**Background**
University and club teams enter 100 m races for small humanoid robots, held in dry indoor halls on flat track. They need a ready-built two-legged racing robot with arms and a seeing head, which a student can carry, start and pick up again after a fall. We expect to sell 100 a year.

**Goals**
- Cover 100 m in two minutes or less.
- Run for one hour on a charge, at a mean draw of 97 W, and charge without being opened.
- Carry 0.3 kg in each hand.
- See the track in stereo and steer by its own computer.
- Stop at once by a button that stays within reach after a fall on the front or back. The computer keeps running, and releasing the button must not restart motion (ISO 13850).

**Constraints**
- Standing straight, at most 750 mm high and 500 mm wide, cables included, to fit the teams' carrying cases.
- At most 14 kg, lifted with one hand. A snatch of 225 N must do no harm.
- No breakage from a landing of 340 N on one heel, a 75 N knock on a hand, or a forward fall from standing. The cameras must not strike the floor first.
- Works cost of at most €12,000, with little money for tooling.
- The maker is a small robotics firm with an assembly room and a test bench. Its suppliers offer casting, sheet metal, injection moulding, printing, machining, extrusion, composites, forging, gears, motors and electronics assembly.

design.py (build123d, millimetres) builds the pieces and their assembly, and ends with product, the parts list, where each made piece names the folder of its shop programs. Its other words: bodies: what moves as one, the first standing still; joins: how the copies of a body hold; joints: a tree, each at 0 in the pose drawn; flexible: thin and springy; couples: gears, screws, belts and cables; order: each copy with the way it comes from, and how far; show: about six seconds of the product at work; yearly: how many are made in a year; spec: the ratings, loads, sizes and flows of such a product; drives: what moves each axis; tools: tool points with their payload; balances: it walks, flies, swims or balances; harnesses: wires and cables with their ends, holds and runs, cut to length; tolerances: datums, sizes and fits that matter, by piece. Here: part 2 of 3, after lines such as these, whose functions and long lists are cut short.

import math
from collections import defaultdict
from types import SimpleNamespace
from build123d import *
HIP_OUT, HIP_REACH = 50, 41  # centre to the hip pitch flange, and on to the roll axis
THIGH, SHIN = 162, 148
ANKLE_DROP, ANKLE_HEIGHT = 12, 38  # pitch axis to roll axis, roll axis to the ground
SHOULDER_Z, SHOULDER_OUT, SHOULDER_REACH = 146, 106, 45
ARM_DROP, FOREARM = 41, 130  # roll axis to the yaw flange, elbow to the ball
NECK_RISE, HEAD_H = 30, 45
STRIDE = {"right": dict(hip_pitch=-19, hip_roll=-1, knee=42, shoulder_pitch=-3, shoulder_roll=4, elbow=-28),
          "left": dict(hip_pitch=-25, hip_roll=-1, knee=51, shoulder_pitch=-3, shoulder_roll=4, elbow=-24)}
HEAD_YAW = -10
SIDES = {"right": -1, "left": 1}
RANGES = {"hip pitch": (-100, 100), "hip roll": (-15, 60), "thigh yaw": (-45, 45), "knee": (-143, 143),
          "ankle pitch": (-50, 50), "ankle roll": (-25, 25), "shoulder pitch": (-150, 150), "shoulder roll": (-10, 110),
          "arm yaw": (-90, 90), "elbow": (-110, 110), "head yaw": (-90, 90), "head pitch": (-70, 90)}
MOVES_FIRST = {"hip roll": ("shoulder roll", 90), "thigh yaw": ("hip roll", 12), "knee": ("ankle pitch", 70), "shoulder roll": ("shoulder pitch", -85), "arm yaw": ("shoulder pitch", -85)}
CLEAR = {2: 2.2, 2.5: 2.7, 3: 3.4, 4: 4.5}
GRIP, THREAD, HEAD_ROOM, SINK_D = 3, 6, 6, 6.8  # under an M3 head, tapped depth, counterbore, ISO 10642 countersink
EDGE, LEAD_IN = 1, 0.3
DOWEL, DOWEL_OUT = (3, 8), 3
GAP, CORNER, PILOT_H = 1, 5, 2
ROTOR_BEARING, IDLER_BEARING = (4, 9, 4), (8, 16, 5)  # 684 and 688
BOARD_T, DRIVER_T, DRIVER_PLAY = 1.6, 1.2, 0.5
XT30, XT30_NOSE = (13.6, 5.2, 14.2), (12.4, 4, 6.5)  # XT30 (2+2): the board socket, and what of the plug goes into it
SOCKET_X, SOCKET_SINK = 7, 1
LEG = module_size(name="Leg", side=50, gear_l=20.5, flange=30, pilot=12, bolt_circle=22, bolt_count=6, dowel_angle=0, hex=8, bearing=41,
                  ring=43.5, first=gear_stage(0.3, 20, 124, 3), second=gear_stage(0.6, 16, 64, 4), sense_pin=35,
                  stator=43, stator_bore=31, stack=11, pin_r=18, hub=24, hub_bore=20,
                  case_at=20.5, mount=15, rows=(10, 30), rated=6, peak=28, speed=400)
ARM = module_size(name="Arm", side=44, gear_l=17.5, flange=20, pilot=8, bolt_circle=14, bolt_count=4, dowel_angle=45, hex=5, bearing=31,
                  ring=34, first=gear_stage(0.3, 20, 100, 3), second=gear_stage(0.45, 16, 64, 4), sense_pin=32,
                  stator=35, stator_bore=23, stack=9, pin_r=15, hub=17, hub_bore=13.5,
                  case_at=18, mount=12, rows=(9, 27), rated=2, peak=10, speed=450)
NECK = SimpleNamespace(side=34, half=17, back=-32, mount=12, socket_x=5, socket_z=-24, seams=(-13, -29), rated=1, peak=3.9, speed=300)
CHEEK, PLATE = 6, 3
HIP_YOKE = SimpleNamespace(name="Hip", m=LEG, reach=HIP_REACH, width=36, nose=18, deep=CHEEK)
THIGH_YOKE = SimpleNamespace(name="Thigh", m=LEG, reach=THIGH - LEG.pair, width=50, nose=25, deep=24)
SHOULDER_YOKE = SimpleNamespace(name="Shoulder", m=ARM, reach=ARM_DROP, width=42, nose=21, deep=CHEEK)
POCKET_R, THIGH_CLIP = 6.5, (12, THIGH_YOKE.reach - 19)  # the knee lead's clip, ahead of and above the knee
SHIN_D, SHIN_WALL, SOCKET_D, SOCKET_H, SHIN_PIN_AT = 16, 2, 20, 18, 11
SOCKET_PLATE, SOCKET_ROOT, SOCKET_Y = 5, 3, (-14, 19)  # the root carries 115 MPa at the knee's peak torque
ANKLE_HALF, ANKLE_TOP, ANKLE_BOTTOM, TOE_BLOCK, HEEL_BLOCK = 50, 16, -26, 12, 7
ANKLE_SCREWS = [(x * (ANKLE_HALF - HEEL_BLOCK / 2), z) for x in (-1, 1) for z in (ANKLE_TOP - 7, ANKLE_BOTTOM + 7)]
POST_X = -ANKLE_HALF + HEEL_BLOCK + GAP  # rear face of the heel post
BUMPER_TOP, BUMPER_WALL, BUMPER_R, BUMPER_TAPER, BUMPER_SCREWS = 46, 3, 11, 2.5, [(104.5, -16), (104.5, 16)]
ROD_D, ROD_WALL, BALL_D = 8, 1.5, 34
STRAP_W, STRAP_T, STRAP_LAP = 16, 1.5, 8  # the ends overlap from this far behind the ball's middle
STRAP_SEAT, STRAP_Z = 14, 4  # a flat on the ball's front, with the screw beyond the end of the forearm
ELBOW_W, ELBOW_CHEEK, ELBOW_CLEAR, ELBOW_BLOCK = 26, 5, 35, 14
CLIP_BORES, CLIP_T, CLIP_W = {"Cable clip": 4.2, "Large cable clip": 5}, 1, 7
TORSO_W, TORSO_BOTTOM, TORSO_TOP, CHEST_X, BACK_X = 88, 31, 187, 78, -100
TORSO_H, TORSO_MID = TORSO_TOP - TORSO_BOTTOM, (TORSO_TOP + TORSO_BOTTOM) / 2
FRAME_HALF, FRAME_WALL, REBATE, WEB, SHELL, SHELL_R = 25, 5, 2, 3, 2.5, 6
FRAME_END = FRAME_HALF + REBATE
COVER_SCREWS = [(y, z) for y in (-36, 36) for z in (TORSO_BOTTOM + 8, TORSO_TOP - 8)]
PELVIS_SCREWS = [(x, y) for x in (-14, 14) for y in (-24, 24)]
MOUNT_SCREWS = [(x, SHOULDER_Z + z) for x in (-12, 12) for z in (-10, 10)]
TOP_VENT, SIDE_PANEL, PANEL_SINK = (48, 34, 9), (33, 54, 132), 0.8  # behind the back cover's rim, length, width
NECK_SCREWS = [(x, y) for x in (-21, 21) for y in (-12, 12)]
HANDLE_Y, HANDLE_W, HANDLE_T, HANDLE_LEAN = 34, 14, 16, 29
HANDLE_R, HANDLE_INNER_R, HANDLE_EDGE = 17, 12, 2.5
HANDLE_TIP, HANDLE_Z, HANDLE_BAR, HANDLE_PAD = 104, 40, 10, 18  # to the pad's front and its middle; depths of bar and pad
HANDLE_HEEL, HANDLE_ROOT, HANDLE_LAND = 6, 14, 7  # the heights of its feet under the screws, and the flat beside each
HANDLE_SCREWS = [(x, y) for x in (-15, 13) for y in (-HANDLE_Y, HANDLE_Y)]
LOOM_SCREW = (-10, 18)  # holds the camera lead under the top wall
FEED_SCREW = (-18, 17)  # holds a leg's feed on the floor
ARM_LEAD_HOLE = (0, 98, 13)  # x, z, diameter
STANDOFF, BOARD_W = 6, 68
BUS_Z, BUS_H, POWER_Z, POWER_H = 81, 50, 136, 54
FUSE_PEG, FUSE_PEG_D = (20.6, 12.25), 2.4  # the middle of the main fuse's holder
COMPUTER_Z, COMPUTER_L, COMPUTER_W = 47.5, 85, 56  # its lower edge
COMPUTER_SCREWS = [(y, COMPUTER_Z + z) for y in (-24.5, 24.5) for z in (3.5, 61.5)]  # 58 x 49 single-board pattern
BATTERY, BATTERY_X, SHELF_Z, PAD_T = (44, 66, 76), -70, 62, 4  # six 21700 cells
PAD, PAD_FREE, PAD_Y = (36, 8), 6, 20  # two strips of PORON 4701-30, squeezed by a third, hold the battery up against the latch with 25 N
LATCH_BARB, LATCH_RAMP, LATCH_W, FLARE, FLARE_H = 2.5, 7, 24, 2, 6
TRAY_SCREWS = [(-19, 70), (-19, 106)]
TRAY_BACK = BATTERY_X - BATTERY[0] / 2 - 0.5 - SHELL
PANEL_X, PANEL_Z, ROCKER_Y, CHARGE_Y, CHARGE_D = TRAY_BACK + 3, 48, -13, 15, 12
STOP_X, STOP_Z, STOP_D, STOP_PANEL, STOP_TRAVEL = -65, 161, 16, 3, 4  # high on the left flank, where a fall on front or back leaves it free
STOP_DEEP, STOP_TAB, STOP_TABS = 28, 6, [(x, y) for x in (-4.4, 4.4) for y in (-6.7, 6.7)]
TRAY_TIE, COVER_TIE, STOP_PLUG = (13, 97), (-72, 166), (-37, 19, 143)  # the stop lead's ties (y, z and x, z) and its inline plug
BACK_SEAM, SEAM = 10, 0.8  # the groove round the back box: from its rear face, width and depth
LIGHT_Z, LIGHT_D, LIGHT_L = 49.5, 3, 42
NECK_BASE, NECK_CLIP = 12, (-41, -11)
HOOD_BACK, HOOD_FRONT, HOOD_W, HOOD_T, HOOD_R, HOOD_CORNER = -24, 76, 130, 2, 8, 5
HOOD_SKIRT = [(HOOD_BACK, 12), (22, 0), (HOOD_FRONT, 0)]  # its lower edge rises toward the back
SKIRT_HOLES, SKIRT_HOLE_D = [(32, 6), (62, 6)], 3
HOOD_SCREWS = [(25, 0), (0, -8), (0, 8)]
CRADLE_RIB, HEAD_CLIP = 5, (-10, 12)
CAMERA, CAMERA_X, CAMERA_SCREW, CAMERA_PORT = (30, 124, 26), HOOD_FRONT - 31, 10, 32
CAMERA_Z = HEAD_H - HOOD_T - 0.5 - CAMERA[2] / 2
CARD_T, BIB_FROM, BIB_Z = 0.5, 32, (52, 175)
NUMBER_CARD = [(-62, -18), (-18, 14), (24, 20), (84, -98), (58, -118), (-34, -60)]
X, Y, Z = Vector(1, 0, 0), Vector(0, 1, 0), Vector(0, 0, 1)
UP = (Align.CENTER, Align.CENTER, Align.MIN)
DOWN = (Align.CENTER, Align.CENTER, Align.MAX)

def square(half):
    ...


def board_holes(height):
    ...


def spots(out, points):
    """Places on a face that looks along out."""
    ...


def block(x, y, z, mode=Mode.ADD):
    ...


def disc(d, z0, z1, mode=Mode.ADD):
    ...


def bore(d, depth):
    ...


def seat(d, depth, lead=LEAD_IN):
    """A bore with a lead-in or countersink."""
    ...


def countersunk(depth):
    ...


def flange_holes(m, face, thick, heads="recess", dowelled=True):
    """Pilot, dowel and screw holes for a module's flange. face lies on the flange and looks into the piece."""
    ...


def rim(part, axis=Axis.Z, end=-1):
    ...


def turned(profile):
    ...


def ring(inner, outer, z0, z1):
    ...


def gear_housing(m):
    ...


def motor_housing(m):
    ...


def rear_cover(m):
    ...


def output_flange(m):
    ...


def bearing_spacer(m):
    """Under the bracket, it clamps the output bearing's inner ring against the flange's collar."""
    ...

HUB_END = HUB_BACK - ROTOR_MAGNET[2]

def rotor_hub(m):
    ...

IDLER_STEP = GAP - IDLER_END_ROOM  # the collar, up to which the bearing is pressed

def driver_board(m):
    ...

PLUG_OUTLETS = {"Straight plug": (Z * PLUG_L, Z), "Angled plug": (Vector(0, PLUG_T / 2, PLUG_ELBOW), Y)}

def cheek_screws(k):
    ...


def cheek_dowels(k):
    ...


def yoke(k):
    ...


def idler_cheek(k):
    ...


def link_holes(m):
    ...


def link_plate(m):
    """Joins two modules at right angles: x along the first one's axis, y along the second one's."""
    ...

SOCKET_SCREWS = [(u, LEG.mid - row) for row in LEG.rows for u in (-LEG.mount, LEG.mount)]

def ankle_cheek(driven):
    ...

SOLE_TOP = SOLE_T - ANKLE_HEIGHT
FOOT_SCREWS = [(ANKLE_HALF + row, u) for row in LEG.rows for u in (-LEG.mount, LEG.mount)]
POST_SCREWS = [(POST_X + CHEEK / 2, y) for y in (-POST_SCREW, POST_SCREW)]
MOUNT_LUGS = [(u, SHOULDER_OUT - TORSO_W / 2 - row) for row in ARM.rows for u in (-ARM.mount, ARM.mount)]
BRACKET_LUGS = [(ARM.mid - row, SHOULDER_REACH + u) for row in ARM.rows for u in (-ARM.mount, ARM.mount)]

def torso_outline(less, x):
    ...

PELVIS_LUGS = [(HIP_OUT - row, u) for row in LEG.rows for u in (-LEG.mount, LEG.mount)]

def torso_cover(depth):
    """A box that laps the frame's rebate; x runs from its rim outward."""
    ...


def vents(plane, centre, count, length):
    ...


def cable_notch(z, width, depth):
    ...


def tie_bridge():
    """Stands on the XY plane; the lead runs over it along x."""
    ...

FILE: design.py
def make_back_cover():
    depth = -BACK_X - FRAME_HALF
    with BuildPart() as part:
        add(torso_cover(depth))
        extrude(cable_notch(TORSO_TOP, 32, 26), amount=-SHELL, mode=Mode.SUBTRACT)
        with BuildSketch(Plane.XY.offset(TORSO_TOP)):
            with Locations((TOP_VENT[0], 0)):
                SlotOverall(*TOP_VENT[1:])
        extrude(amount=-SHELL, mode=Mode.SUBTRACT)
        with BuildSketch(Plane.XZ.offset(-TORSO_W / 2), Plane.XZ.offset(TORSO_W / 2)):
            with Locations((SIDE_PANEL[0], TORSO_MID)):
                RectangleRounded(*SIDE_PANEL[1:], 3)
        extrude(amount=PANEL_SINK, both=True, mode=Mode.SUBTRACT)
        with BuildPart(mode=Mode.SUBTRACT):
            extrude(torso_outline(-1, depth - BACK_SEAM), amount=SEAM)
            extrude(torso_outline(SEAM, depth - BACK_SEAM), amount=SEAM, mode=Mode.SUBTRACT)
        with spots(-Y, [(-STOP_X - FRAME_HALF, PANEL_SINK - TORSO_W / 2, STOP_Z)]):
            disc(STOP_D + 6, -STOP_PANEL, -1)
            bore(STOP_D + 0.3, STOP_PANEL)
        add(Plane((-COVER_TIE[0] - FRAME_HALF, TORSO_W / 2 - SHELL, COVER_TIE[1]), x_dir=X, z_dir=-Y) * tie_bridge())
        extrude(vents(Plane.YZ.offset(depth), (0, 166), 9, 20), amount=-SHELL, mode=Mode.SUBTRACT)
        with BuildSketch(Plane.YZ.offset(depth)):
            with Locations((0, PANEL_Z)):
                RectangleRounded(52, 20, 3)  # switch panel
        extrude(amount=-SHELL, mode=Mode.SUBTRACT)
    return part.part


def make_battery_tray():
    front, half = 2 * BATTERY_X - TRAY_BACK, BATTERY[1] / 2 + 0.5
    top, wall, catch = TRAY_SCREWS[1][1] + 6, TORSO_W / 2 - FRAME_WALL, SHELF_Z + PAD_T + BATTERY[2]
    with BuildPart() as part:
        block((TRAY_BACK, front), (-half - SHELL, half + SHELL), (SHELF_Z - 3, top))
        for s in (-1, 1):
            for x, z in TRAY_SCREWS:
                block((front - SHELL, x + 6), (s * (wall - 7), s * wall), (z - 6, z + 6))
            with spots(Y * s, [(x, s * wall, z) for x, z in TRAY_SCREWS]):
                bore(4, 7)
        for more, mode in ((SHELL, Mode.ADD), (0, Mode.SUBTRACT)):  # the flared rim leads the battery in
            with BuildSketch(Plane.XY.offset(top - FLARE_H)):
                with Locations((BATTERY_X, 0)):
                    Rectangle(BATTERY[0] + 1 + 2 * more, 2 * (half + more))
            extrude(amount=FLARE_H, taper=-math.degrees(math.atan2(FLARE, FLARE_H)), mode=mode)
        block((TRAY_BACK + SHELL, front - SHELL), (-half, half), (SHELF_Z, top), Mode.SUBTRACT)
        with BuildSketch(Plane.XZ):  # the latch springs over the battery
            inside = TRAY_BACK + SHELL
            Polygon((TRAY_BACK, top - FLARE_H), (inside, top - FLARE_H), (inside, catch), (inside + LATCH_BARB, catch), (inside + LATCH_BARB, catch + 1),
                    (inside, catch + LATCH_RAMP), (TRAY_BACK, catch + LATCH_RAMP), align=None)
        extrude(amount=LATCH_W / 2, both=True)
        add(Plane((front, *TRAY_TIE), x_dir=Z, z_dir=X) * tie_bridge())
        block((PANEL_X, PANEL_X + SHELL), (-28, 28), (PANEL_Z - 12, SHELF_Z))
        block((TRAY_BACK, front), (ROCKER_Y - 9.65, ROCKER_Y + 9.65), (PANEL_Z - 6.5, PANEL_Z + 6.5), Mode.SUBTRACT)
        with spots(-X, [(PANEL_X, CHARGE_Y, PANEL_Z)]):
            bore(CHARGE_D + 0.3, SHELL)
    return part.part


def make_battery_pad():
    with BuildPart() as part:
        with BuildSketch():
            RectangleRounded(*PAD, 2)
        extrude(amount=PAD_FREE)
    return part.part


def handle_outline():
    with BuildSketch() as outline:
        RectangleRounded(2 * HANDLE_TIP, 2 * HANDLE_Y + HANDLE_W, HANDLE_R)
        RectangleRounded(2 * (HANDLE_TIP - HANDLE_PAD - HANDLE_BAR), 2 * HANDLE_Y - HANDLE_W, HANDLE_INNER_R, mode=Mode.SUBTRACT)
    return outline.sketch


def make_handle():
    face, low, high = HANDLE_TIP - HANDLE_PAD, HANDLE_Z - HANDLE_T / 2, HANDLE_Z + HANDLE_T / 2
    (heel, _), (root, _) = HANDLE_SCREWS[::2]
    end, toe, knee, run = heel - HANDLE_LAND, FRAME_HALF - 3, root + HANDLE_LAND, 1 / math.tan(math.radians(HANDLE_LEAN))
    with BuildPart() as part:
        with BuildSketch(Plane.XZ) as side:
            Polygon((end, 0), (toe, 0), (toe + low * run, low), (face, low), (face, high), (knee + (high - HANDLE_ROOT) * run, high),
                    (knee, HANDLE_ROOT), (root - HANDLE_LAND, HANDLE_ROOT), (root - HANDLE_LAND - (HANDLE_ROOT - HANDLE_HEEL) * run, HANDLE_HEEL), (end, HANDLE_HEEL), align=None)
            fillet(side.vertices().filter_by(lambda v: end < v.X < face), 8)
        extrude(amount=TORSO_W, both=True)
        extrude(handle_outline(), amount=2 * high, mode=Mode.INTERSECT)
        walls = [f for f in part.faces() if abs(f.normal_at().Z) < 1e-6]
        fillet([e for f in walls for e in f.edges() if abs(e.tangent_at().Z) < 0.9 and end + 0.1 < e.center().X < face - 0.1], HANDLE_EDGE)
        with spots(Z, [(*p, HANDLE_ROOT) for p in HANDLE_SCREWS]):
            bore(CLEAR[4], HANDLE_ROOT)
    return part.part


def make_handle_pad():  # expanded polypropylene, 120 kg/m3
    with BuildPart() as part:
        with BuildSketch() as outline:
            add(Pos(HANDLE_PAD - HANDLE_TIP, 0) * handle_outline())
            split(bisect_by=Plane.YZ)
        extrude(amount=HANDLE_T)
    return part.part


def torso_board(height):
    with BuildPart() as part:
        with BuildSketch():
            RectangleRounded(BOARD_W, height, 2)
            with Locations(*board_holes(height)):
                Circle(CLEAR[2.5] / 2, mode=Mode.SUBTRACT)
        extrude(amount=BOARD_T)
    return part.part


def make_chest_bib():
    with BuildPart() as part:
        with BuildSketch(Plane.XY.offset(BIB_Z[0])):
            RectangleRounded(2 * (CHEST_X + CARD_T), TORSO_W + 2 * CARD_T, SHELL_R + CARD_T)
            RectangleRounded(2 * CHEST_X, TORSO_W, SHELL_R, mode=Mode.SUBTRACT)
        extrude(amount=BIB_Z[1] - BIB_Z[0])
        split(bisect_by=Plane.YZ.offset(BIB_FROM))
    return part.part


def make_side_number():
    with BuildPart() as part:
        with BuildSketch() as card:
            Polygon(*NUMBER_CARD[::-1], align=None)
            fillet(card.vertices(), 2)
        extrude(amount=CARD_T)
    return part.part


# ================================================================ neck and head
def make_neck_plate():
    with BuildPart() as part:
        with BuildSketch() as outline:
            side, tail = NECK.half + 2, NECK_CLIP[0] - 5  # the tail carries the neck loop's clip
            Polygon((tail, -side), (FRAME_HALF, -side), (FRAME_HALF, side), (-FRAME_HALF, side), (-FRAME_HALF, -2), (tail, -2), align=None)
            fillet(outline.vertices(), 5.5)
        extrude(amount=PLATE)
        chamfer(rim(part), EDGE / 2)
        with spots(-Z, [(*NECK_CLIP, 0)]):
            bore(3, PLATE)
        with spots(-Z, [(*p, 0) for p in square(NECK.mount)]):
            countersunk(PLATE)
        with spots(-Z, [(*p, 0) for p in NECK_SCREWS]):
            bore(CLEAR[3], PLATE)
    return part.part


def make_neck_bracket():
    inside = -NECK.back / 2
    with BuildPart() as part:
        with BuildSketch(Plane.XZ.offset(inside)) as outline:
            Rectangle(NECK.side - 2, NECK_RISE + NECK.half - 1, align=(Align.CENTER, Align.MIN))
            fillet(outline.vertices().group_by(Axis.Y)[-1], 4)
        extrude(amount=NECK.back - PLATE)
        block((-NECK.side, NECK.side), (-NECK.side, inside), (NECK_BASE, 2 * NECK_RISE), Mode.SUBTRACT)
        flange_holes(ARM, Plane.XY, NECK_BASE, dowelled=False)
        with spots(Y, [(x, inside + PLATE, NECK_RISE + z) for x, z in square(NECK.mount)]):
            bore(CLEAR[3], PLATE)
    return part.part


# The head's pieces count from the middle of the pitch axis.
def make_head_cradle():
    face, top, rib = NECK.back / 2, HEAD_H - HOOD_T, CRADLE_RIB
    low, back = CAMERA_Z - 7, -14
    with BuildPart() as part:
        with BuildSketch(Plane.XZ.offset(-face)) as web:
            Polygon((back, back), (9, back), (CAMERA_X, low), (CAMERA_X, top), (back, top), align=None)
            fillet(web.vertices().group_by(Axis.Y)[0], 12)
        extrude(amount=CHEEK)
        with BuildSketch(Plane.XZ.offset(CHEEK - face)) as ribs:
            Polygon((back, top), (back, top - rib), (CAMERA_X - rib, top - rib), (CAMERA_X - rib, low), (CAMERA_X, low), (CAMERA_X, top), align=None)
            fillet(ribs.vertices().sort_by_distance((CAMERA_X - rib, top - rib))[0], 4.5)
        extrude(amount=NECK.back - CHEEK)
        flange_holes(ARM, Plane((0, face, 0), x_dir=X, z_dir=-Y), CHEEK, dowelled=False)
        with spots(Z, [(*p, top) for p in (*HOOD_SCREWS, HEAD_CLIP)]):
            bore(3, rib)
        with spots(X, [(CAMERA_X, y, CAMERA_Z) for y in (-CAMERA_SCREW, CAMERA_SCREW)]):
            bore(CLEAR[3], rib)
    return part.part


def make_head_hood():
    with BuildPart() as part:
        with BuildSketch(Plane.YZ.offset(HOOD_BACK)):
            RectangleRounded(HOOD_W, 2 * HEAD_H, HOOD_R + HOOD_T)
            RectangleRounded(HOOD_W - 2 * HOOD_T, 2 * (HEAD_H - HOOD_T), HOOD_R, mode=Mode.SUBTRACT)
        extrude(amount=HOOD_FRONT - HOOD_BACK)
        with BuildSketch(Plane.XZ) as side:
            Polygon(*HOOD_SKIRT, (HOOD_FRONT, 2 * HEAD_H), (HOOD_BACK, 2 * HEAD_H), align=None)
            fillet(side.vertices(), HOOD_CORNER)
            with Locations(*SKIRT_HOLES):
                Circle(SKIRT_HOLE_D / 2, mode=Mode.SUBTRACT)
        extrude(amount=HOOD_W, both=True, mode=Mode.INTERSECT)
        with spots(Z, [(*p, HEAD_H) for p in HOOD_SCREWS]):
            bore(CLEAR[3], HOOD_T)
    return part.part


# ================================================================ bought units and standard parts
def make_stereo_camera():
    with BuildPart() as part:
        with BuildSketch(Plane.YZ):
            RectangleRounded(CAMERA[1], CAMERA[2], 10)
        extrude(amount=CAMERA[0])
        fillet(rim(part, Axis.X), 2)
        with spots(X, [(CAMERA[0], y, 0) for y in (-31.5, 31.5)]):
            seat(11, 3, 2)
        with spots(-X, [(0, y, 0) for y in (-CAMERA_SCREW, CAMERA_SCREW)]):
            bore(3, THREAD)
        block((0, 7), (CAMERA_PORT - 4.5, CAMERA_PORT + 4.5), (-1.7, 1.7), Mode.SUBTRACT)  # USB-C
    return part.part


def make_battery():
    with BuildPart() as part:
        with BuildSketch():
            RectangleRounded(BATTERY[0], BATTERY[1], 10)
        extrude(amount=BATTERY[2])
        fillet(rim(part, end=0), 2)
    return part.part


USB_X, USB_Z = (-18, 0), (5.5, 14)  # the computer's two double USB-A sockets


def make_computer():
    """x across the board, y from its lower edge to its sockets."""
    with BuildPart() as part:
        with BuildSketch():
            RectangleRounded(COMPUTER_W, COMPUTER_L, 3, align=(Align.CENTER, Align.MIN))
            with Locations(*[(y, z - COMPUTER_Z) for y, z in COMPUTER_SCREWS]):
                Circle(CLEAR[2.5] / 2, mode=Mode.SUBTRACT)
        extrude(amount=BOARD_T)
        block((-11, 11), (22, 44), (BOARD_T, 4))  # processor
        for x in USB_X:
            block((x - 7.3, x + 7.3), (COMPUTER_L - 17, COMPUTER_L), (BOARD_T, 17.5))
            for z in USB_Z:
                block((x - 6, x + 6), (COMPUTER_L - 12, COMPUTER_L), (z - 2.25, z + 2.25), Mode.SUBTRACT)
        block((10, 26), (COMPUTER_L - 20, COMPUTER_L), (BOARD_T, 15))  # RJ45
        block((12, 24), (COMPUTER_L - 14, COMPUTER_L), (4, 12), Mode.SUBTRACT)
        block((-3.8, 3.8), (57, 63), (BOARD_T, 8.6))  # JST XH 2, 12 V in
        with Locations((0, LIGHT_Z - COMPUTER_Z, BOARD_T)):
            Box(1.6, 0.8, 0.6, align=UP)  # status LED
    return part.part


def make_computer_cooler():
    with BuildPart() as part:
        block((-20, 20), (13, 53), (4, 6))
        with Locations((0, 33, 6)):
            with GridLocations(4.3, 0, 10, 1):
                Box(1.2, 40, 10, align=UP)
        with BuildSketch(Plane.XY.offset(16)):
            with Locations((0, 33)):
                RectangleRounded(40, 40, 3)
                Circle(18.5, mode=Mode.SUBTRACT)
                Circle(9)
                with PolarLocations(13.5, 7):
                    Rectangle(12, 2, rotation=25)
        extrude(amount=10)
    return part.part


def make_radio_receiver():
    with BuildPart() as part:
        block((-6, 6), (-12, 0), (-2.25, 2.25))  # USB-A
        block((-7, 7), (0, 7), (-3, 3))
    return part.part


def make_power_switch():
    with BuildPart() as part:
        block((-10.5, 10.5), (-7.5, 7.5), (0, 2))
        block((-9.5, 9.5), (-6.35, 6.35), (-11, 0))
        with BuildSketch(Plane.XZ):
            Polygon((-8, 2), (8, 2), (8, 5), (-8, 3), align=None)
        extrude(amount=5, both=True)
        for x in (-3.5, 3.5):
            block((x - 0.4, x + 0.4), (-2.4, 2.4), (-17, -11))
    return part.part


def make_light_pipe():
    with BuildPart() as part:
        disc(LIGHT_D + 1, 0, 1)
        fillet(rim(part), 0.8)
        disc(LIGHT_D, -LIGHT_L, 0)
    return part.part


STOP_THREAD, STOP_STEM = 9.5, 13
NUT_PANEL = 2  # the nuts of the stop button and the charge socket count from a panel so thick


def make_stop_button():
    with BuildPart() as part:
        disc(20, 0, 5)
        fillet(rim(part), 1.2)
        disc(STOP_D, -STOP_THREAD, 0)
        disc(STOP_STEM + 0.3, 0, 5, Mode.SUBTRACT)
    return part.part


def make_stop_button_head():
    with BuildPart() as part:
        disc(30, 13, 27)
        fillet(rim(part), 7)
        fillet(rim(part, end=0), 1.5)
        disc(STOP_STEM, STOP_TRAVEL, 13)
    return part.part


def make_stop_button_nut():
    with BuildPart() as part:
        add(ring(STOP_D, 20, -NUT_PANEL - 4, -NUT_PANEL))
        with PolarLocations(10, 12):
            bore(2, STOP_THREAD)
    return part.part


def make_stop_button_contacts():
    with BuildPart() as part:
        with BuildSketch(Plane.XY.offset(-STOP_THREAD)):
            RectangleRounded(20, 20, 2)
        extrude(amount=-6)
        for x, _ in STOP_TABS[::2]:
            block((x - 4.25, x + 4.25), (-8.9, 8.9), (-STOP_DEEP, -STOP_THREAD))
        with Locations(*[(*p, -STOP_DEEP) for p in STOP_TABS]):
            Box(2.8, 0.5, STOP_TAB, align=DOWN)
    return part.part


def hexagon(flats, z0, z1, mode=Mode.ADD):
    with BuildSketch(Plane.XY.offset(z0)) as section:
        RegularPolygon(flats / 2, 6, major_radius=False)
    extrude(section.sketch, amount=z1 - z0, mode=mode)


CHARGE_FRONT, CHARGE_BACK, CHARGE_PITCH = 9.5, 10, 5.4  # GX12, from the panel's back


def make_charge_socket():
    with BuildPart() as part:
        disc(CHARGE_D, -6.5, CHARGE_FRONT)
        disc(15, -2, 0)
        disc(9.6, 1, CHARGE_FRONT, Mode.SUBTRACT)
        block((-1.1, 1.1), (0, 5.4), (1, CHARGE_FRONT), Mode.SUBTRACT)
        with GridLocations(CHARGE_PITCH, 0, 2, 1):
            disc(1, -CHARGE_BACK, CHARGE_FRONT - 2)
    return part.part


def make_charge_socket_nut():
    with BuildPart() as part:
        hexagon(14, NUT_PANEL, NUT_PANEL + 2)
        disc(CHARGE_D, 0, CHARGE_FRONT, Mode.SUBTRACT)
    return part.part


def make_standoff():
    with BuildPart() as part:
        hexagon(5, 0, STANDOFF)
        disc(2.5, -WEB, 0)
        disc(2.5, 1, STANDOFF, Mode.SUBTRACT)
    return part.part


def make_grommet():
    inner, neck, lip = (ARM_LEAD_HOLE[2] / 2 + more for more in (-1, 0, 1.5))
    return turned([(inner, 1), (lip, 1), (lip, 0), (neck, 0), (neck, -FRAME_WALL), (lip, -FRAME_WALL), (lip, -FRAME_WALL - 1), (inner, -FRAME_WALL - 1)])


def clip_eye(piece):
    """The middle of a P-clip's loop: beside its screw, and above its seat."""
    radius = CLIP_BORES[piece] / 2 + CLIP_T
    return radius + HEAD_ROOM / 2, radius


def cable_clip(piece):
    reach, radius = clip_eye(piece)
    with BuildPart() as part:
        with BuildSketch(Plane.XZ):
            with Locations((-CLIP_W / 2, 0)):
                Rectangle(reach + CLIP_W / 2, 2 * CLIP_T, align=(Align.MIN, Align.MIN))
            with Locations((reach, radius)):
                Circle(radius)
                Circle(radius - CLIP_T, mode=Mode.SUBTRACT)
        extrude(amount=CLIP_W / 2, both=True)
        disc(CLEAR[3], 0, 2 * CLIP_T, Mode.SUBTRACT)
    return part.part


def screw(standard, d, length):
    head = {2: 3.8, 2.5: 4.5}.get(d, 5.5) / 2
    top = {"ISO4762": [(d / 2, 0), (head, 0), (head, d), (0, d)],
           "ISO7380": [(r * d / 3, z * d / 3) for r, z in ((1.5, 0), (2.85, 0), (2.85, 0.3), (2.3, 1.1), (1.3, 1.65), (0, 1.65))],
           "ISO10642": [(d / 2, -1.86), (3.36, 0), (0, 0)],
           "ISO4026": [(d / 2, 0), (0, 0)],
           "TAPPING": [(d / 2, 0), (head, 0), (head, 1.4), (1.8, 2.4), (0, 2.4)]}[standard]
    key = {"ISO4762": d - 0.5, "ISO7380": (d + 1) / 2, "ISO4026": 1.5}.get(standard, 2)
    with BuildPart() as part:
        add(turned([(0, -length), (d / 2, -length), *top]))
        hexagon(key, top[-1][1] - 1.2, top[-1][1], Mode.SUBTRACT)
    return part.part


def pin(d, length):
    with BuildPart() as part:
        disc(d, 0, length)
        chamfer(rim(part) + rim(part, end=0), d / 10)
    return part.part


# ================================================================ the sizes of each family
def make_leg_gear_housing():
    return gear_housing(LEG)


def make_leg_motor_housing():
    return motor_housing(LEG)


def make_leg_rear_cover():
    return rear_cover(LEG)


def make_leg_output_flange():
    return output_flange(LEG)


def make_leg_bearing_spacer():
    return bearing_spacer(LEG)


def make_leg_rotor_hub():
    return rotor_hub(LEG)


def make_leg_driver_board():
    return driver_board(LEG)


def make_arm_gear_housing():
    return gear_housing(ARM)


def make_arm_motor_housing():
    return motor_housing(ARM)


def make_arm_rear_cover():
    return rear_cover(ARM)


def make_arm_output_flange():
    return output_flange(ARM)


def make_arm_bearing_spacer():
    return bearing_spacer(ARM)


def make_arm_rotor_hub():
    return rotor_hub(ARM)


def make_arm_driver_board():
    return driver_board(ARM)


def make_hip_yoke():
    return yoke(HIP_YOKE)


def make_hip_idler_cheek():
    return idler_cheek(HIP_YOKE)


def make_thigh_yoke():
    return yoke(THIGH_YOKE)


def make_thigh_idler_cheek():
    return idler_cheek(THIGH_YOKE)


def make_shoulder_yoke():
    return yoke(SHOULDER_YOKE)


def make_shoulder_idler_cheek():
    return idler_cheek(SHOULDER_YOKE)


def make_hip_link_plate():
    return link_plate(LEG)


def make_arm_link_plate():
    return link_plate(ARM)


def make_ankle_drive_cheek():
    return ankle_cheek(driven=True)


def make_ankle_idler_cheek():
    return ankle_cheek(driven=False)


def make_bus_board():
    return torso_board(BUS_H)


def make_power_board():
    with BuildPart() as part:
        add(torso_board(POWER_H))
        with Locations((*FUSE_PEG, BOARD_T)):
            bore(FUSE_PEG_D, BOARD_T)
    return part.part


# ================================================================ places, joints and order of assembly
PLACES, BODIES = defaultdict(list), defaultdict(list)
JOINS, JOINTS, COUPLES, DRIVES, ORDER, HARNESSES, TOOLS = [], [], [], [], [], [], []
MODULES, LINKS, CLIPS = {}, {}, {}


def facing(origin, out, up=None):
    """A frame whose z looks along out and whose y along up."""
    return Plane(origin, x_dir=up.cross(out) if up else None, z_dir=out).location


def at(frame, *point):
    return [round(v, 4) for v in (frame * Pos(*point)).position]


def way(frame, direction):
    return [round(v, 6) for v in (frame * Pos(direction)).position - frame.position]


def place(piece, body, frame):
    PLACES[piece].append(frame)
    BODIES[body].append(f"{piece}-{len(PLACES[piece])}")
    return BODIES[body][-1]


def bring(steps, copies, frame, side=Z, travel=60):
    steps.append({"put": copies, "from": way(frame, side), "travel": travel} if any("put" in s for s in steps) else {"put": copies})


def fit(steps, piece, body, frame, side=Z, travel=60, **joined):
    """Places a copy, brings it in from that side of its frame, and notes what it is joined to."""
    name = place(piece, body, frame)
    bring(steps, [name], frame, side, travel)
    JOINS.extend([name, other, how] for how, other in joined.items())
    return name


def fit_group(steps, name, own, frame, side=Z, travel=80):
    steps.append({"group": name, "steps": own})
    bring(steps, ["@" + name], frame, side, travel)


def fasten(steps, piece, body, frame, out, points, travel=20):
    """A pattern of screws, but for one that goes in later with its cable clip."""
    seats = [frame * facing(p, out) for p in points]
    names = [place(piece, body, seat_at) for seat_at in seats if all((seat_at.position - c.seat.position).length > 1 for c in CLIPS.values())]
    bring(steps, names, frame, out, travel)
    return names


def fit_dowels(steps, body, frame, points, into):
    dowels = fasten(steps, "Dowel", body, frame, Z, [(*p, DOWEL_OUT - DOWEL[1]) for p in points])
    JOINS.extend([dowel, into, "press"] for dowel in dowels)


def clip_seat(name, piece, body, frame, hole, out, toward, shared=False):
    """Notes the place of a P-clip, whose loop lies toward that side of its screw. shared: the screw also holds a plate."""
    CLIPS[name] = SimpleNamespace(piece=piece, body=body, seat=frame * Plane(hole, x_dir=toward, z_dir=out).location, screw=f"Button screw M3x{10 if shared else 6}")


def bring_bearing(steps, piece, frame, side, housed, turning):
    rings = [place(piece + " outer ring", housed, frame), place(piece + " inner ring", turning, frame)]
    bring(steps, rings, frame, side, 25)
    return rings


def retain(outer, housing):
    JOINS.append([outer, housing, "glue"])  # retaining compound in the play of an H7 seat, drawn size on size


def fit_bearing(steps, piece, frame, side, housed, turning, housing):
    outer, inner = bring_bearing(steps, piece, frame, side, housed, turning)
    retain(outer, housing)
    return inner


def press_idler(steps, base, frame, body, housed):
    """Presses a pin into the loose piece, which lies on an anvil, and a bearing onto the pin by its inner ring; gives the outer ring."""
    pin = fit(steps, "Idler pin", body, frame, press=base)
    outer, inner = bring_bearing(steps, "Idler bearing", frame * Pos(0, 0, IDLER_STEP), Z, housed, body)
    JOINS.append([inner, pin, "press"])
    return outer


def hinge(side, kind, on, moves, frame, axis, angle):
    low, high = RANGES[kind]
    JOINTS.append({"name": f"{side} {kind}".strip(), "type": "hinge", "on": on, "moves": moves, "at": at(frame, 0, 0, 0), "axis": way(frame, axis), "range": [low - angle, high - angle]})
    if kind in MOVES_FIRST:
        JOINTS[-1]["after"] = {f"{side} {MOVES_FIRST[kind][0]}": MOVES_FIRST[kind][1]}
    LINKS[moves] = frame * Location((0, 0, 0), axis, angle)
    return LINKS[moves]

def fit_module(steps, m, joint, frame, case, output, side=-Z, clocked=None, idler=False):
    """Builds a joint module aside and brings it in. clocked: the frame of its flange, as the bracket on it stands."""
    rotor, stage, flange_at, split = joint + " rotor", joint + " first carrier", clocked or frame, frame * Pos(0, 0, m.split)
    own, out, motor, spinning, driver, lid = [], [], [], [], [], []
    housing = fit(own, f"{m.name} gear housing", case, frame)
    flange = fit(out, f"{m.name} output flange", output, flange_at)
    inner = fit_bearing(out, f"{m.name} output bearing", frame * Pos(0, 0, m.bearing_z), Z, case, output, housing)
    JOINS.append([inner, flange, "press"])
    fit(out, f"{m.name} bearing spacer", output, flange_at)
    carrier = fit(out, f"{m.name} planet carrier", output, flange_at, -Z, press=flange)
    sense = fit(out, f"{m.name} encoder pin", output, split * Pos(0, 0, HUB_END), -Z, press=carrier)
    fit_dowels(out, output, flange_at, m.dowels, flange)
    fit_group(own, joint + " output", out, frame, -Z)
    fit(own, f"{m.name} ring gear", case, frame, -Z, press=housing)
    first = fit(own, f"{m.name} first carrier", stage, frame, -Z)

    shell = fit(motor, f"{m.name} motor housing", case, frame)
    races = [fit_bearing(motor, "Rotor bearing", split * Pos(0, 0, -k * ROTOR_BEARING[2]), -Z, case, rotor, shell) for k in (1, 2)]
    stator = fit(motor, f"{m.name} stator", case, split, -Z, glue=shell)
    shaft = fit(spinning, "Rotor shaft", rotor, split)
    hub = fit(spinning, f"{m.name} rotor hub", rotor, split, -Z, press=shaft)
    magnets = fit(spinning, f"{m.name} rotor", rotor, split, glue=hub)
    fit(spinning, "Rotor encoder magnet", rotor, split, -Z, glue=hub)
    fit_group(motor, rotor, spinning, frame, -Z)
    sun = fit(motor, f"{m.name} sun gear", rotor, split, press=shaft)
    JOINS.extend([race, shaft, "press"] for race in races)
    fit_group(own, joint + " motor", motor, frame, -Z)

    fit(own, "Output encoder magnet", output, split, -Z, glue=sense)
    board = fit(driver, f"{m.name} driver board", case, frame * Pos(0, 0, m.board_z) * Rot(0, 180, 0), solder=stator)
    mouths = {x: frame * facing((x * SOCKET_X, m.mouth, m.board_z - DRIVER_T - XT30[1] / 2), Y, Z) for x in (-1, 1)}
    sockets = {x: fit(driver, "Module socket", case, mouth, -Y, solder=board) for x, mouth in mouths.items()}
    fit_group(own, joint + " driver", driver, frame, -Z)
    fasten(own, "Cap screw M2x5", case, frame, -Z, [(*p, m.board_z - DRIVER_T) for p in m.lands])
    cover = fit(lid, f"{m.name} rear cover", case, frame)
    race = press_idler(lid, cover, frame * facing((0, 0, m.back), -Z), case, output) if idler else None
    fit_group(own, joint + " cover", lid, frame, -Z)
    fasten(own, "Cap screw M2.5x30", case, frame, -Z, [(*p, m.back + 2.7) for p in square(m.case_at)], 40)
    fit_group(steps, joint + " module", own, frame, side)

    axis = next(j for j in JOINTS if j["name"] == joint)
    JOINTS.extend({"name": body, "type": "hinge", "on": case, "moves": body, "at": at(split, 0, 0, 0), "axis": axis["axis"]} for body in (stage, rotor))
    COUPLES.append({"follows": stage, "drive": joint, "ratio": m.second.ratio * (1 if axis["on"] == case else -1), "between": [first, carrier], "unit": True})
    COUPLES.append({"follows": rotor, "drive": stage, "ratio": m.first.ratio, "between": [sun, first], "unit": True})
    DRIVES.append({"joint": joint, "by": [stator, magnets], "rated": m.rated, "peak": m.peak, "speed": m.speed})
    MODULES[joint] = SimpleNamespace(body=case, mouths=mouths, sockets=sockets, cover=cover, shell=shell, race=race)


def flange_screws(steps, m, body, flange, grip=GRIP, travel=14):
    fasten(steps, "Cap screw M3x8" if grip == GRIP else "Cap screw M3x12", body, flange, Z, [(*p, grip) for p in m.bolts], travel)


def yoke_faces(k, frame):
    """The frames of the two flanges that a yoke is screwed to: at its bridge and at its cheek."""
    return frame * facing((0, k.reach, 0), -Y, Z), frame * Pos(0, 0, k.m.mid)


def fit_yoke(steps, k, body, frame):
    own = []
    name = fit(own, f"{k.name} yoke", body, frame)
    fit_dowels(own, body, frame * facing((0, 0, -k.m.mid), -Z, Y), cheek_dowels(k), name)
    fit_group(steps, name + " with dowels", own, frame, -Y, 60)


def fit_idler_cheek(steps, piece, frame, body, joint, screws):
    """The cheek slides over the bearing that the joint's module carries."""
    retain(MODULES[joint].race, fit(steps, piece, body, frame, Z, 30))
    fasten(steps, "Button screw M3x12", body, frame, Z, [(*p, CHEEK) for p in screws], 14)


def close_yoke(steps, k, frame, body, joint):
    flange_screws(steps, k.m, body, yoke_faces(k, frame)[1])
    fit_idler_cheek(steps, f"{k.name} idler cheek", frame * facing((0, 0, -k.m.mid), -Z, Y), body, joint, cheek_screws(k))


def fit_link_plates(steps, m, piece, body, frame):
    for s in (-1, 1):
        fit(steps, piece, body, frame * Pos(0, 0, s * (m.half + PLATE / 2)), Z * s)
        fasten(steps, "Button screw M3x8", body, frame, Z * s, [(*p, s * (m.half + PLATE)) for p in link_holes(m)])


def lug_screws(steps, body, frame, points):
    for out in (Y, -Y):
        fasten(steps, "Button screw M3x8", body, frame, out, [Vector(x, 0, z) + out * (ARM.half + PLATE) for x, z in points], 10)


def build_leg(side, s):
    pose = STRIDE[side]
    hip, upper, thigh, shin, ankle, foot = (f"{side} {link}" for link in ("hip yoke", "hip", "thigh", "shin", "ankle", "foot"))
    at_hip = hinge(side, "hip pitch", "torso", hip, TORSO * Pos(0, s * (HIP_OUT + HIP_REACH), 0), Y, pose["hip_pitch"])
    at_upper = hinge(side, "hip roll", hip, upper, at_hip, X * s, pose["hip_roll"])
    at_thigh = hinge(side, "thigh yaw", upper, thigh, at_upper * Pos(0, 0, -LEG.pair), Z, 0)
    knee = at_thigh * Pos(0, 0, -THIGH_YOKE.reach)
    at_shin = hinge(side, "knee", thigh, shin, knee, Y, pose["knee"])
    pitch, roll = level_sole(at_shin)
    at_ankle = hinge(side, "ankle pitch", shin, ankle, at_shin * Pos(0, 0, -SHIN), Y, pitch)
    at_foot = hinge(side, "ankle roll", ankle, foot, at_ankle * Pos(0, 0, -ANKLE_DROP), X, roll)
    out, far, wall = Y * s, LEG.rows[1], LEG.half + PLATE
    for name, *where in (("feed", "torso", TORSO, (FEED_SCREW[0], s * FEED_SCREW[1], TORSO_BOTTOM + FRAME_WALL), Z, -out),
                         ("pelvis", "torso", TORSO, (wall, s * (HIP_OUT - far), -LEG.mount), X, Z, True),
                         ("hip", upper, at_upper, (far - LEG.mid, s * wall, -LEG.mount), out, Z, True),
                         ("thigh yaw", upper, at_upper, (LEG.half, -s * LEG.mount, far - LEG.pair), X, out),
                         ("thigh", thigh, knee, (THIGH_CLIP[0], -s * (LEG.mid + CHEEK), THIGH_CLIP[1]), -out, Z),
                         ("knee", shin, at_shin, (LEG.mount, s * (LEG.mid - far), LEG.half), Z, -X),
                         ("foot", foot, at_foot, (ANKLE_HALF + far, -s * LEG.mount, LEG.half), Z, out)):
        clip_seat(f"{side} {name}", "Large cable clip", *where)

    hip_yoke, thigh_yoke = at_hip * facing((0, 0, 0), -X, -out), knee * facing((0, 0, 0), out, Z)
    hip_bridge, hip_cheek = yoke_faces(HIP_YOKE, hip_yoke)
    thigh_bridge, thigh_cheek = yoke_faces(THIGH_YOKE, thigh_yoke)
    fit_module(ORDER, LEG, f"{side} hip pitch", TORSO * facing(out * HIP_OUT, out, X), "torso", hip, -X * s, hip_bridge)
    for face in (X, -X):
        fasten(ORDER, "Button screw M3x8", "torso", TORSO, face, [face * (LEG.half + PLATE) + Vector(0, s * y, z) for y, z in PELVIS_LUGS])
    fit_yoke(ORDER, HIP_YOKE, hip, hip_yoke)
    flange_screws(ORDER, LEG, hip, hip_bridge)

    pair = []
    fit_module(pair, LEG, f"{side} hip roll", at_upper * facing(-X * LEG.mid, -X, Z), upper, hip, clocked=hip_cheek, idler=True)
    fit_module(pair, LEG, f"{side} thigh yaw", at_upper * facing(-Z * LEG.pair, -Z, X), upper, thigh, Z, thigh_bridge)
    fit_link_plates(pair, LEG, "Hip link plate", upper, at_upper * facing((0, 0, 0), -Y, -Z))
    fit_group(ORDER, upper, pair, hip_yoke, -Z)
    close_yoke(ORDER, HIP_YOKE, hip_yoke, hip, f"{side} hip roll")
    fit_yoke(ORDER, THIGH_YOKE, thigh, thigh_yoke)
    flange_screws(ORDER, LEG, thigh, thigh_bridge, CHEEK)

    lower = []
    ankle_cheek_at = at_ankle * facing(out * LEG.mid, out, Z)
    ends = [at_shin * facing(-Z * LEG.half, -Z, out), at_shin * facing(Z * (LEG.half - SHIN), Z, out)]
    tube = fit(lower, "Shin tube", shin, ends[0])
    for end, joint, z, link, flange in ((ends[0], "knee", 0, thigh, thigh_cheek), (ends[1], "ankle pitch", -SHIN, ankle, ankle_cheek_at)):
        own = []  # each socket is screwed to its module before it goes onto the tube
        fit_module(own, LEG, f"{side} {joint}", at_shin * facing(out * LEG.mid + Z * z, out, Z), shin, link, clocked=flange, idler=True)
        socket = fit(own, "Shin socket", shin, end, glue=tube)
        fasten(own, "Button screw M3x10", shin, end, Z, [(*p, SOCKET_PLATE) for p in SOCKET_SCREWS])
        fit_group(lower, socket + " with module", own, end, -Z)
        fit(lower, "Shin pin", shin, end * facing((0, -SOCKET_D / 2, SHIN_PIN_AT), Y), press=socket)  # a spring pin, drawn as it sits
    ORDER.extend([{"group": shin, "steps": lower}, {"put": ["@" + shin], "from": way(thigh_yoke, -Z), "travel": 60}])
    close_yoke(ORDER, THIGH_YOKE, thigh_yoke, thigh, f"{side} knee")

    sole, heel = [], []
    toe_at, heel_at = at_ankle * facing((ANKLE_HALF, 0, -ANKLE_DROP), -X, Z), at_ankle * facing((-ANKLE_HALF, 0, -ANKLE_DROP), X, Z)
    fit_module(sole, LEG, f"{side} ankle roll", at_foot * facing(X * ANKLE_HALF, -X, Z), foot, ankle, clocked=toe_at)
    fit(sole, "Ankle toe block", ankle, toe_at)
    flange_screws(sole, LEG, ankle, toe_at)
    plate = fit(sole, "Foot plate", foot, at_foot, -Z)
    post = fit(sole, "Heel post", foot, at_foot * facing(X * POST_X, X, Z), Y, 80)
    fasten(sole, "Countersunk screw M3x10", foot, at_foot, -Z, [(*p, SOLE_TOP) for p in FOOT_SCREWS + POST_SCREWS])
    fit(sole, "Sole", foot, at_foot * Pos(0, 0, -ANKLE_HEIGHT), -Z, glue=plate)
    heel_block = fit(heel, "Ankle heel block", ankle, heel_at)
    retain(press_idler(heel, heel_block, heel_at * Pos(0, 0, HEEL_BLOCK), ankle, foot), post)
    fit_group(sole, f"{side} heel block", heel, heel_at, -Z)
    fit(sole, "Ankle drive cheek", ankle, ankle_cheek_at)
    fasten(sole, "Button screw M3x12", ankle, ankle_cheek_at, Z, [(*p, CHEEK) for p in ANKLE_SCREWS])
    fit_group(ORDER, foot, sole, ankle_cheek_at)
    flange_screws(ORDER, LEG, ankle, ankle_cheek_at)
    fit_idler_cheek(ORDER, "Ankle idler cheek", at_ankle * facing(-out * LEG.mid, -out, Z), ankle, f"{side} ankle pitch", ANKLE_SCREWS)


def build_arm(side, s):
    pose = STRIDE[side]
    shoulder, fork, upper, fore = (f"{side} {link}" for link in ("shoulder", "shoulder yoke", "upper arm", "forearm"))
    out = Y * s
    at_shoulder = hinge(side, "shoulder pitch", "torso", shoulder, TORSO * Pos(0, s * (SHOULDER_OUT + SHOULDER_REACH), SHOULDER_Z), Y, pose["shoulder_pitch"])
    at_fork = hinge(side, "shoulder roll", shoulder, fork, at_shoulder, X * s, pose["shoulder_roll"])
    at_upper = hinge(side, "arm yaw", fork, upper, at_fork * Pos(0, 0, -ARM_DROP), Z, 0)
    elbow = at_upper * Pos(0, 0, -ARM.pair)
    at_fore = hinge(side, "elbow", upper, fore, elbow, Y, pose["elbow"])
    far, top = ARM.rows[1], ARM.half + PLATE
    for name, *where in (("shoulder pitch", "torso", TORSO, (-ARM.mount, s * (SHOULDER_OUT - far), SHOULDER_Z + ARM.half), Z, X),
                         ("inner shoulder", shoulder, at_shoulder, (ARM.mid - far, -s * ARM.mount, top), Z, out, True),
                         ("outer shoulder", shoulder, at_shoulder, (ARM.mid - far, s * ARM.mount, top), Z, -out, True),
                         ("arm yaw", upper, at_upper, (-ARM.mount, s * ARM.half, -far), out, X)):
        clip_seat(f"{side} {name}", "Cable clip", *where)

    mount = TORSO * facing(out * (TORSO_W / 2) + Z * SHOULDER_Z, out, X)
    bracket = at_shoulder * Plane(-out * SHOULDER_REACH, x_dir=X, z_dir=out).location
    yoke_at, elbow_bracket = at_fork * facing((0, 0, 0), X, -Z), at_fore * facing((0, 0, 0), -out, -Z)
    bridge, cheek = yoke_faces(SHOULDER_YOKE, yoke_at)
    fit(ORDER, "Grommet", "torso", TORSO * facing((ARM_LEAD_HOLE[0], s * TORSO_W / 2, ARM_LEAD_HOLE[1]), out), snap="Torso frame-1")
    fit(ORDER, "Shoulder mount", "torso", mount)
    fasten(ORDER, "Cap screw M3x10", "torso", TORSO, out, [out * (TORSO_W / 2 + FRAME_WALL) + Vector(x, 0, z) for x, z in MOUNT_SCREWS])
    fit_module(ORDER, ARM, f"{side} shoulder pitch", TORSO * facing(out * SHOULDER_OUT + Z * SHOULDER_Z, out, Z), "torso", shoulder, Z, bracket)
    lug_screws(ORDER, "torso", mount, MOUNT_LUGS)
    fit(ORDER, "Shoulder bracket", shoulder, bracket)
    flange_screws(ORDER, ARM, shoulder, bracket, travel=40)
    fit_module(ORDER, ARM, f"{side} shoulder roll", at_shoulder * facing(X * ARM.mid, X, Z), shoulder, fork, X * s, cheek, idler=True)
    lug_screws(ORDER, shoulder, bracket, BRACKET_LUGS)

    limb = []
    fit_module(limb, ARM, f"{side} arm yaw", at_upper * facing((0, 0, 0), Z, out), upper, fork, clocked=bridge)
    fit_module(limb, ARM, f"{side} elbow", elbow * facing(-out * ARM.mid, -out, X), upper, fore, X * s, elbow_bracket * Pos(0, 0, ARM.mid))
    fit_link_plates(limb, ARM, "Arm link plate", upper, elbow * Plane((0, 0, 0), x_dir=-out, z_dir=-out.cross(Z)).location)
    fit(limb, "Elbow bracket", fore, elbow_bracket)
    flange_screws(limb, ARM, fore, elbow_bracket * Pos(0, 0, ARM.mid))
    along = at_fore * facing((0, 0, 0), -Z)
    rod = fit(limb, "Forearm", fore, along)
    fasten(limb, "Set screw M3x4", fore, elbow_bracket, -Z, [(0, ELBOW_CLEAR + ELBOW_BLOCK / 2, -ROD_D)])
    hand = at_fore * facing(-Z * FOREARM, -Z, -Y)
    ball = fit(limb, "Hand ball", fore, hand, glue=rod)
    fit(limb, "Hand strap", fore, hand)
    fasten(limb, "Tapping screw 2.9x13", fore, hand, X, [(STRAP_SEAT + STRAP_T, 0, STRAP_Z)])
    fit_yoke(limb, SHOULDER_YOKE, fork, yoke_at)
    flange_screws(limb, ARM, fork, bridge, CHEEK)
    fit_group(ORDER, upper, limb, yoke_at, Z, 120)
    close_yoke(ORDER, SHOULDER_YOKE, yoke_at, fork, f"{side} shoulder roll")
    TOOLS.append({"on": ball, "at": at(along, 0, 0, FOREARM), "payload_kg": 0.3})  # strapped on: it has no gripper


def fit_neck_module(steps, joint, frame, clocked, case, output, side):
    parts = [place("Neck module case", case, frame), place("Neck module output", output, clocked)]
    bring(steps, parts, frame, side)
    DRIVES.append({"joint": joint, "by": parts, "rated": NECK.rated, "peak": NECK.peak, "speed": NECK.speed})
    MODULES[joint] = SimpleNamespace(frame=frame, case=parts[0])


def build_head():
    top, base = TORSO * Pos(0, 0, TORSO_TOP), []
    flange = top * Pos(0, 0, PLATE - NECK.back)
    neck = hinge("", "head yaw", "torso", "neck", flange, Z, HEAD_YAW)
    head = hinge("", "head pitch", "neck", "head", neck * Pos(0, 0, NECK_RISE), Y, 0)
    clip_seat("neck plate", "Large cable clip", "torso", top, (*NECK_CLIP, PLATE), Z, Y)
    clip_seat("neck", "Large cable clip", "neck", neck, (-NECK.mount, PLATE - NECK.back / 2, NECK_RISE + NECK.mount), Y, -Z, True)
    clip_seat("top wall", "Cable clip", "torso", TORSO, (*LOOM_SCREW, TORSO_TOP - FRAME_WALL), -Z, -Y)
    clip_seat("cradle", "Cable clip", "head", head, (*HEAD_CLIP, HEAD_H - HOOD_T - CRADLE_RIB), -Z, Y)
    fit(base, "Neck plate", "torso", top)
    fit_neck_module(base, "head yaw", flange * facing((0, 0, 0), Z, -X), neck, "torso", "neck", Z)
    fasten(base, "Countersunk screw M3x8", "torso", top, -Z, [(*p, 0) for p in square(NECK.mount)])
    fit_group(ORDER, "neck base", base, top)
    fasten(ORDER, "Button screw M3x8", "torso", top, Z, [(*p, PLATE) for p in NECK_SCREWS])
    fit(ORDER, "Handle pad", "torso", top * Pos(HANDLE_TIP - HANDLE_PAD, 0, HANDLE_Z - HANDLE_T / 2), X, 20, glue=fit(ORDER, "Handle", "torso", top))
    fasten(ORDER, "Button screw M4x12", "torso", top, Z, [(*p, HANDLE_HEEL) for p in HANDLE_SCREWS[:2]])
    fasten(ORDER, "Button screw M4x20", "torso", top, Z, [(*p, HANDLE_ROOT) for p in HANDLE_SCREWS[2:]], 30)
    fit(ORDER, "Neck bracket", "neck", neck)
    flange_screws(ORDER, ARM, "neck", neck)
    nod = facing(Y * (NECK.back / 2), -Y, X)
    case = neck * Pos(0, 0, NECK_RISE) * nod
    fit_neck_module(ORDER, "head pitch", case, head * nod, "neck", "head", Z)
    fasten(ORDER, "Button screw M3x8", "neck", case, -Z, [(*p, NECK.back - PLATE) for p in square(NECK.mount)])
    eyes = []
    fit(eyes, "Head cradle", "head", head)
    fit(eyes, "Stereo camera", "head", head * Pos(CAMERA_X, 0, CAMERA_Z), X)
    fasten(eyes, "Cap screw M3x10", "head", head, -X, [(CAMERA_X - CRADLE_RIB, y, CAMERA_Z) for y in (-CAMERA_SCREW, CAMERA_SCREW)], 12)
    fit_group(ORDER, "camera", eyes, head, -Y, 100)
    flange_screws(ORDER, ARM, "head", head * nod)
    fit(ORDER, "Head hood", "head", head)
    fasten(ORDER, "Button screw M3x6", "head", head, Z, [(*p, HEAD_H) for p in HOOD_SCREWS])


def fit_board(piece, frame, holes, *carried):
    fasten(ORDER, "Standoff", "torso", frame, Z, [(*p, -STANDOFF) for p in holes], 60)
    name = place(piece, "torso", frame)
    bring(ORDER, [name, *[place(p, "torso", frame) for p in carried]], frame)
    fasten(ORDER, "Cap screw M2.5x5", "torso", frame, Z, [(*p, BOARD_T) for p in holes], 60)
    return name


def fill_torso():
    fit_board("Bus board", BUS_AT, board_holes(BUS_H))
    fit_board("Power board", POWER_AT, board_holes(POWER_H))
    computer = fit_board("Computer", COMPUTER_AT, [(y, z - COMPUTER_Z) for y, z in COMPUTER_SCREWS], "Computer cooler")
    JOINS.append(["Computer cooler-1", computer, "glue"])  # thermal tape
    fit(ORDER, "Radio receiver", "torso", COMPUTER_AT * Pos(USB_X[0], COMPUTER_L, USB_Z[0]), Y, 20, press=computer)  # plugged in, and held by the socket's springs


def fit_battery_tray():
    own, wall = [], TORSO_W / 2
    tray = fit(own, "Battery tray", "torso", TORSO)
    for out in (Y, -Y):
        inserts = fasten(own, "Insert M3", "torso", TORSO, out, [out * (wall - FRAME_WALL) + Vector(x, 0, z) for x, z in TRAY_SCREWS])
        JOINS.extend([insert, tray, "press"] for insert in inserts)  # knurled and heat-set, drawn as they sit
    for y in (-PAD_Y, PAD_Y):
        fit(own, "Battery pad", "torso", TORSO * Pos(BATTERY_X, y, SHELF_Z), travel=90, glue=tray)
    fit(own, "Power switch", "torso", ROCKER_AT, snap=tray)  # by its own spring wings, which are not drawn
    fit(own, "Charge socket", "torso", CHARGE_AT, -Z)
    fit(own, "Charge socket nut", "torso", CHARGE_AT * Pos(0, 0, SHELL - NUT_PANEL))
    fit_group(ORDER, "tray", own, TORSO, -X)
    for out in (Y, -Y):
        fasten(ORDER, "Button screw M3x10", "torso", TORSO, out, [out * wall + Vector(x, 0, z) for x, z in TRAY_SCREWS], 12)


def close_covers():
    chest, back, behind = [], [], TORSO * Rot(0, 0, 180)
    fit(chest, "Light pipe", "torso", TORSO * facing((CHEST_X, 0, LIGHT_Z), X), glue=fit(chest, "Chest cover", "torso", TORSO * Pos(FRAME_HALF, 0, 0)))
    fit(back, "Back cover", "torso", behind * Pos(FRAME_HALF, 0, 0))
    button = [place("Stop button", "torso", STOP_AT), place("Stop button head", "stop head", STOP_AT)]
    bring(back, button, STOP_AT)
    fit(back, "Stop button nut", "torso", STOP_AT * Pos(0, 0, NUT_PANEL - STOP_PANEL), -Z, 20)
    fit(back, "Stop button contacts", "torso", STOP_AT, -Z, 20)
    JOINTS.append({"name": "stop", "type": "slide", "on": "torso", "moves": "stop head", "at": at(STOP_AT, 0, 0, 0), "axis": way(STOP_AT, -Z), "range": [0, STOP_TRAVEL], "holds_by": button})
    for name, own, frame in (("chest", chest, TORSO), ("back", back, behind)):
        fit_group(ORDER, name, own, frame, X, 100)
        fasten(ORDER, "Cap screw M3x8", "torso", frame, X, [(FRAME_END + GRIP, y, z) for y, z in COVER_SCREWS], 90)
    for side in STRIDE:
        foot = f"{side} foot"
        fit(ORDER, "Toe bumper", foot, LINKS[foot], X, 70)
        fasten(ORDER, "Tapping screw 2.9x13", foot, LINKS[foot], -Z, [(*p, SOLE_TOP) for p in BUMPER_SCREWS])
    fit(ORDER, "Chest bib", "torso", TORSO, X, glue="Chest cover-1")  # double-sided tape
    card = LINKS["right upper arm"] * facing((0, GAP - ARM.mid, -ARM.pair), -Y, Z)
    fit(ORDER, "Side number", "right upper arm", card, glue=MODULES["right elbow"].cover)  # double-sided tape


def level_sole(shin):
    """The ankle's pitch and roll that lay the sole level under this shin."""
    x, y, z = (way(shin, axis)[2] for axis in (X, Y, Z))
    return round(math.degrees(math.atan2(x, z)), 3), round(-math.degrees(math.asin(y)), 3)


def hip_height():
    pose = STRIDE["right"]
    shin = Rot(0, pose["hip_pitch"], 0) * Rot(-pose["hip_roll"], 0, 0) * Pos(0, 0, -THIGH) * Rot(0, pose["knee"], 0)
    return ANKLE_HEIGHT + ANKLE_DROP - at(shin, 0, 0, -SHIN)[2]


TORSO = Pos(0, 0, hip_height())
BUS_AT, POWER_AT = (TORSO * facing((FRAME_END - WEB - STANDOFF, 0, z), -X, Z) for z in (BUS_Z, POWER_Z))
COMPUTER_AT = TORSO * facing((FRAME_END + STANDOFF, 0, COMPUTER_Z), X, Z)
ROCKER_AT, CHARGE_AT = (TORSO * facing((x, y, PANEL_Z), -X, Z) for x, y in ((PANEL_X, ROCKER_Y), (PANEL_X + SHELL, CHARGE_Y)))
STOP_AT = TORSO * facing((STOP_X, TORSO_W / 2 - PANEL_SINK, STOP_Z), Y, Z)
BATTERY_AT = TORSO * Pos(BATTERY_X, 0, SHELF_Z + PAD_T)

fit(ORDER, "Torso frame", "torso", TORSO)
fit(ORDER, "Pelvis frame", "torso", TORSO, -Z)
fasten(ORDER, "Cap screw M3x8", "torso", TORSO, -Z, [(*p, TORSO_BOTTOM - GRIP + 0.2) for p in PELVIS_SCREWS], 60)
fill_torso()
for name, sign in SIDES.items():
    build_arm(name, sign)
for name, sign in SIDES.items():
    build_leg(name, sign)
build_head()

# ================================================================ wiring
# Battery, 21.6 V (25.2 V full), 5 A mean and 60 A when both legs push off; its cells and protection board give 45 A without end and 70 A for a second.
#   XT60 to the power board. A 25.2 V 2 A charger feeds it through the rear socket, a diode and a fuse.
# Motor rail: 30 A blade fuse, two switches in series, XT60 to the bus board (AWG12 silicone, 38 A), then one chain with CAN FD through each limb and the neck.
#   Legs: 2.5 A a joint at rated torque and full speed. A push-off crests at 30 A a leg and lasts 0.15 s, which is 11 A rms in a run:
#   15 A time-lag fuse of 1200 A2s, XT30 (15 A, 30 A peak), AWG18 silicone (16 A).
#   Arms: 1 A a joint, 5 A slow fuse, AWG20. Neck: 2 A slow fuse, AWG22.
#   Each driver feeds its own stator through solder pins, carries both encoders, and cuts its current as the stator's thermistor warms. There are no brakes:
#   when the supply fails, a capacitor holds the driver's three lower transistors on, which shorts the windings.
# Logic: 2 A fuse and rocker switch, then 12 V 1.3 A to the computer with its fan, and 5 V 0.3 A to the bus board. USB feeds the camera.
# Each contact of the stop button opens one of the rail's switches, whatever the computer does. The rail is off until the bus board asks for it anew, a second later at the soonest.
# The button's lead is tied to the tray and to the back cover, and parts at a latched plug beside the battery. Plugged, it lets the cover come 120 back.
LEAD_LENGTHS = {"leg feed": [65, 115], "leg data": [70], "hip loop": [11, 185, 98], "hip link": [120], "knee loop": [11, 118, 168, 11], "shin lead": [145, 20, 38], "ankle loop": [25, 175, 11],
                "arm feed": [80, 100], "shoulder loop": [11, 150, 11], "arm loop": [11, 172, 11], "elbow link": [80], "battery lead": [70], "motor rail": [85],
                "control lead": [35], "computer supply": [140], "bus link": [145], "neck feed": [140], "neck loop": [18, 135, 62], "camera lead": [70, 222, 40],
                "rear panel": [90, 70, 70], "stop lead": [95, 34], "stop button lead": [150, 55]}
PARALLEL = "both sockets of a module are in parallel"


def harness(kind, side, a, b, route, wires, cover=None, cable=None, **holds):
    """One lead from a to b, laid after the latest step. The route has points and the names of holds; each stretch gets its free length."""
    lengths = iter(LEAD_LENGTHS[kind])
    via = ["a", next(lengths)]
    for stop in route:
        via += [stop, next(lengths)] if isinstance(stop, str) else [stop]
    HARNESSES.append({"name": f"{side} {kind}".strip().capitalize(), "after": ORDER[-1]["put"][0], "ends": {"a": a, "b": b}, "holds": holds,
                      "runs": [{"via": [*via, "b"], **({"cover": cover} if cover else {})}],
                      "wires": [[net, f"a.{k}", f"b.{k}", size, amps] for k, (net, size, amps) in enumerate(wires, 1)],
                      "cables": [{"from": "a", "to": "b", **cable}] if cable else []})
    return HARNESSES[-1]


def chain(gauge, amps, branch=None):
    # The CAN pair is twisted inside the braid
    rail, high, low = (f"{net}{branch}>{net}" if branch else net for net in ("VM", "CANH", "CANL"))
    return [("GND", f"AWG{gauge} silicone black", amps), (rail, f"AWG{gauge} silicone red", amps), (high, "AWG26 silicone yellow", 0.05), (low, "AWG26 silicone green", 0.05)]


def socket(joint, side, piece="Angled plug"):
    """Plugs the one of a module's two sockets that lies toward side x of its frame."""
    module, (outlet, out) = MODULES[joint], PLUG_OUTLETS[piece]
    mouth = module.mouths[side]
    name = fit(ORDER, piece, module.body, mouth, travel=10, press=module.sockets[side])  # held by its slit contacts
    return plug(module.sockets[side], "XT30 2+2", mouth, outlet, out, X) | {"drawn": name, "keyed": PARALLEL, "pitch": 1.2}  # its two small contacts take the thin CAN pair


def neck_socket(joint, side):
    module = MODULES[joint]
    return plug(module.case, "Micro-Fit 2x2", module.frame, (NECK.socket_x * side, NECK.half, NECK.socket_z), Y, X) | {"keyed": PARALLEL}


def plug(on, by, frame, point, out, row):
    return {"on": on, "by": by, "at": at(frame, *point), "out": way(frame, out), "row": way(frame, row)}


def branch(n):
    return {"board": "Bus board-1", "ref": f"J{n + 3}", "keyed": "each module answers to its own address on any branch"}


def points(frame, *places):
    return [at(frame, *p) for p in places]


def tie(on, frame, point, along):
    return {"tie": on, "at": at(frame, *point), "along": way(frame, along)}


def tape(on, frame, point, along):
    return {"by": "tape", "on": on, "at": at(frame, *point), "along": way(frame, along)}


def clip(name):
    """Screws a P-clip onto its seat."""
    c = CLIPS.pop(name)
    reach, height = clip_eye(c.piece)
    copy = fit(ORDER, c.piece, c.body, c.seat, travel=12)
    fasten(ORDER, c.screw, c.body, c.seat, Z, [(0, 0, 2 * CLIP_T)], 12)
    return {"by": copy, "at": at(c.seat, reach, 0, height), "along": way(c.seat, Y)}
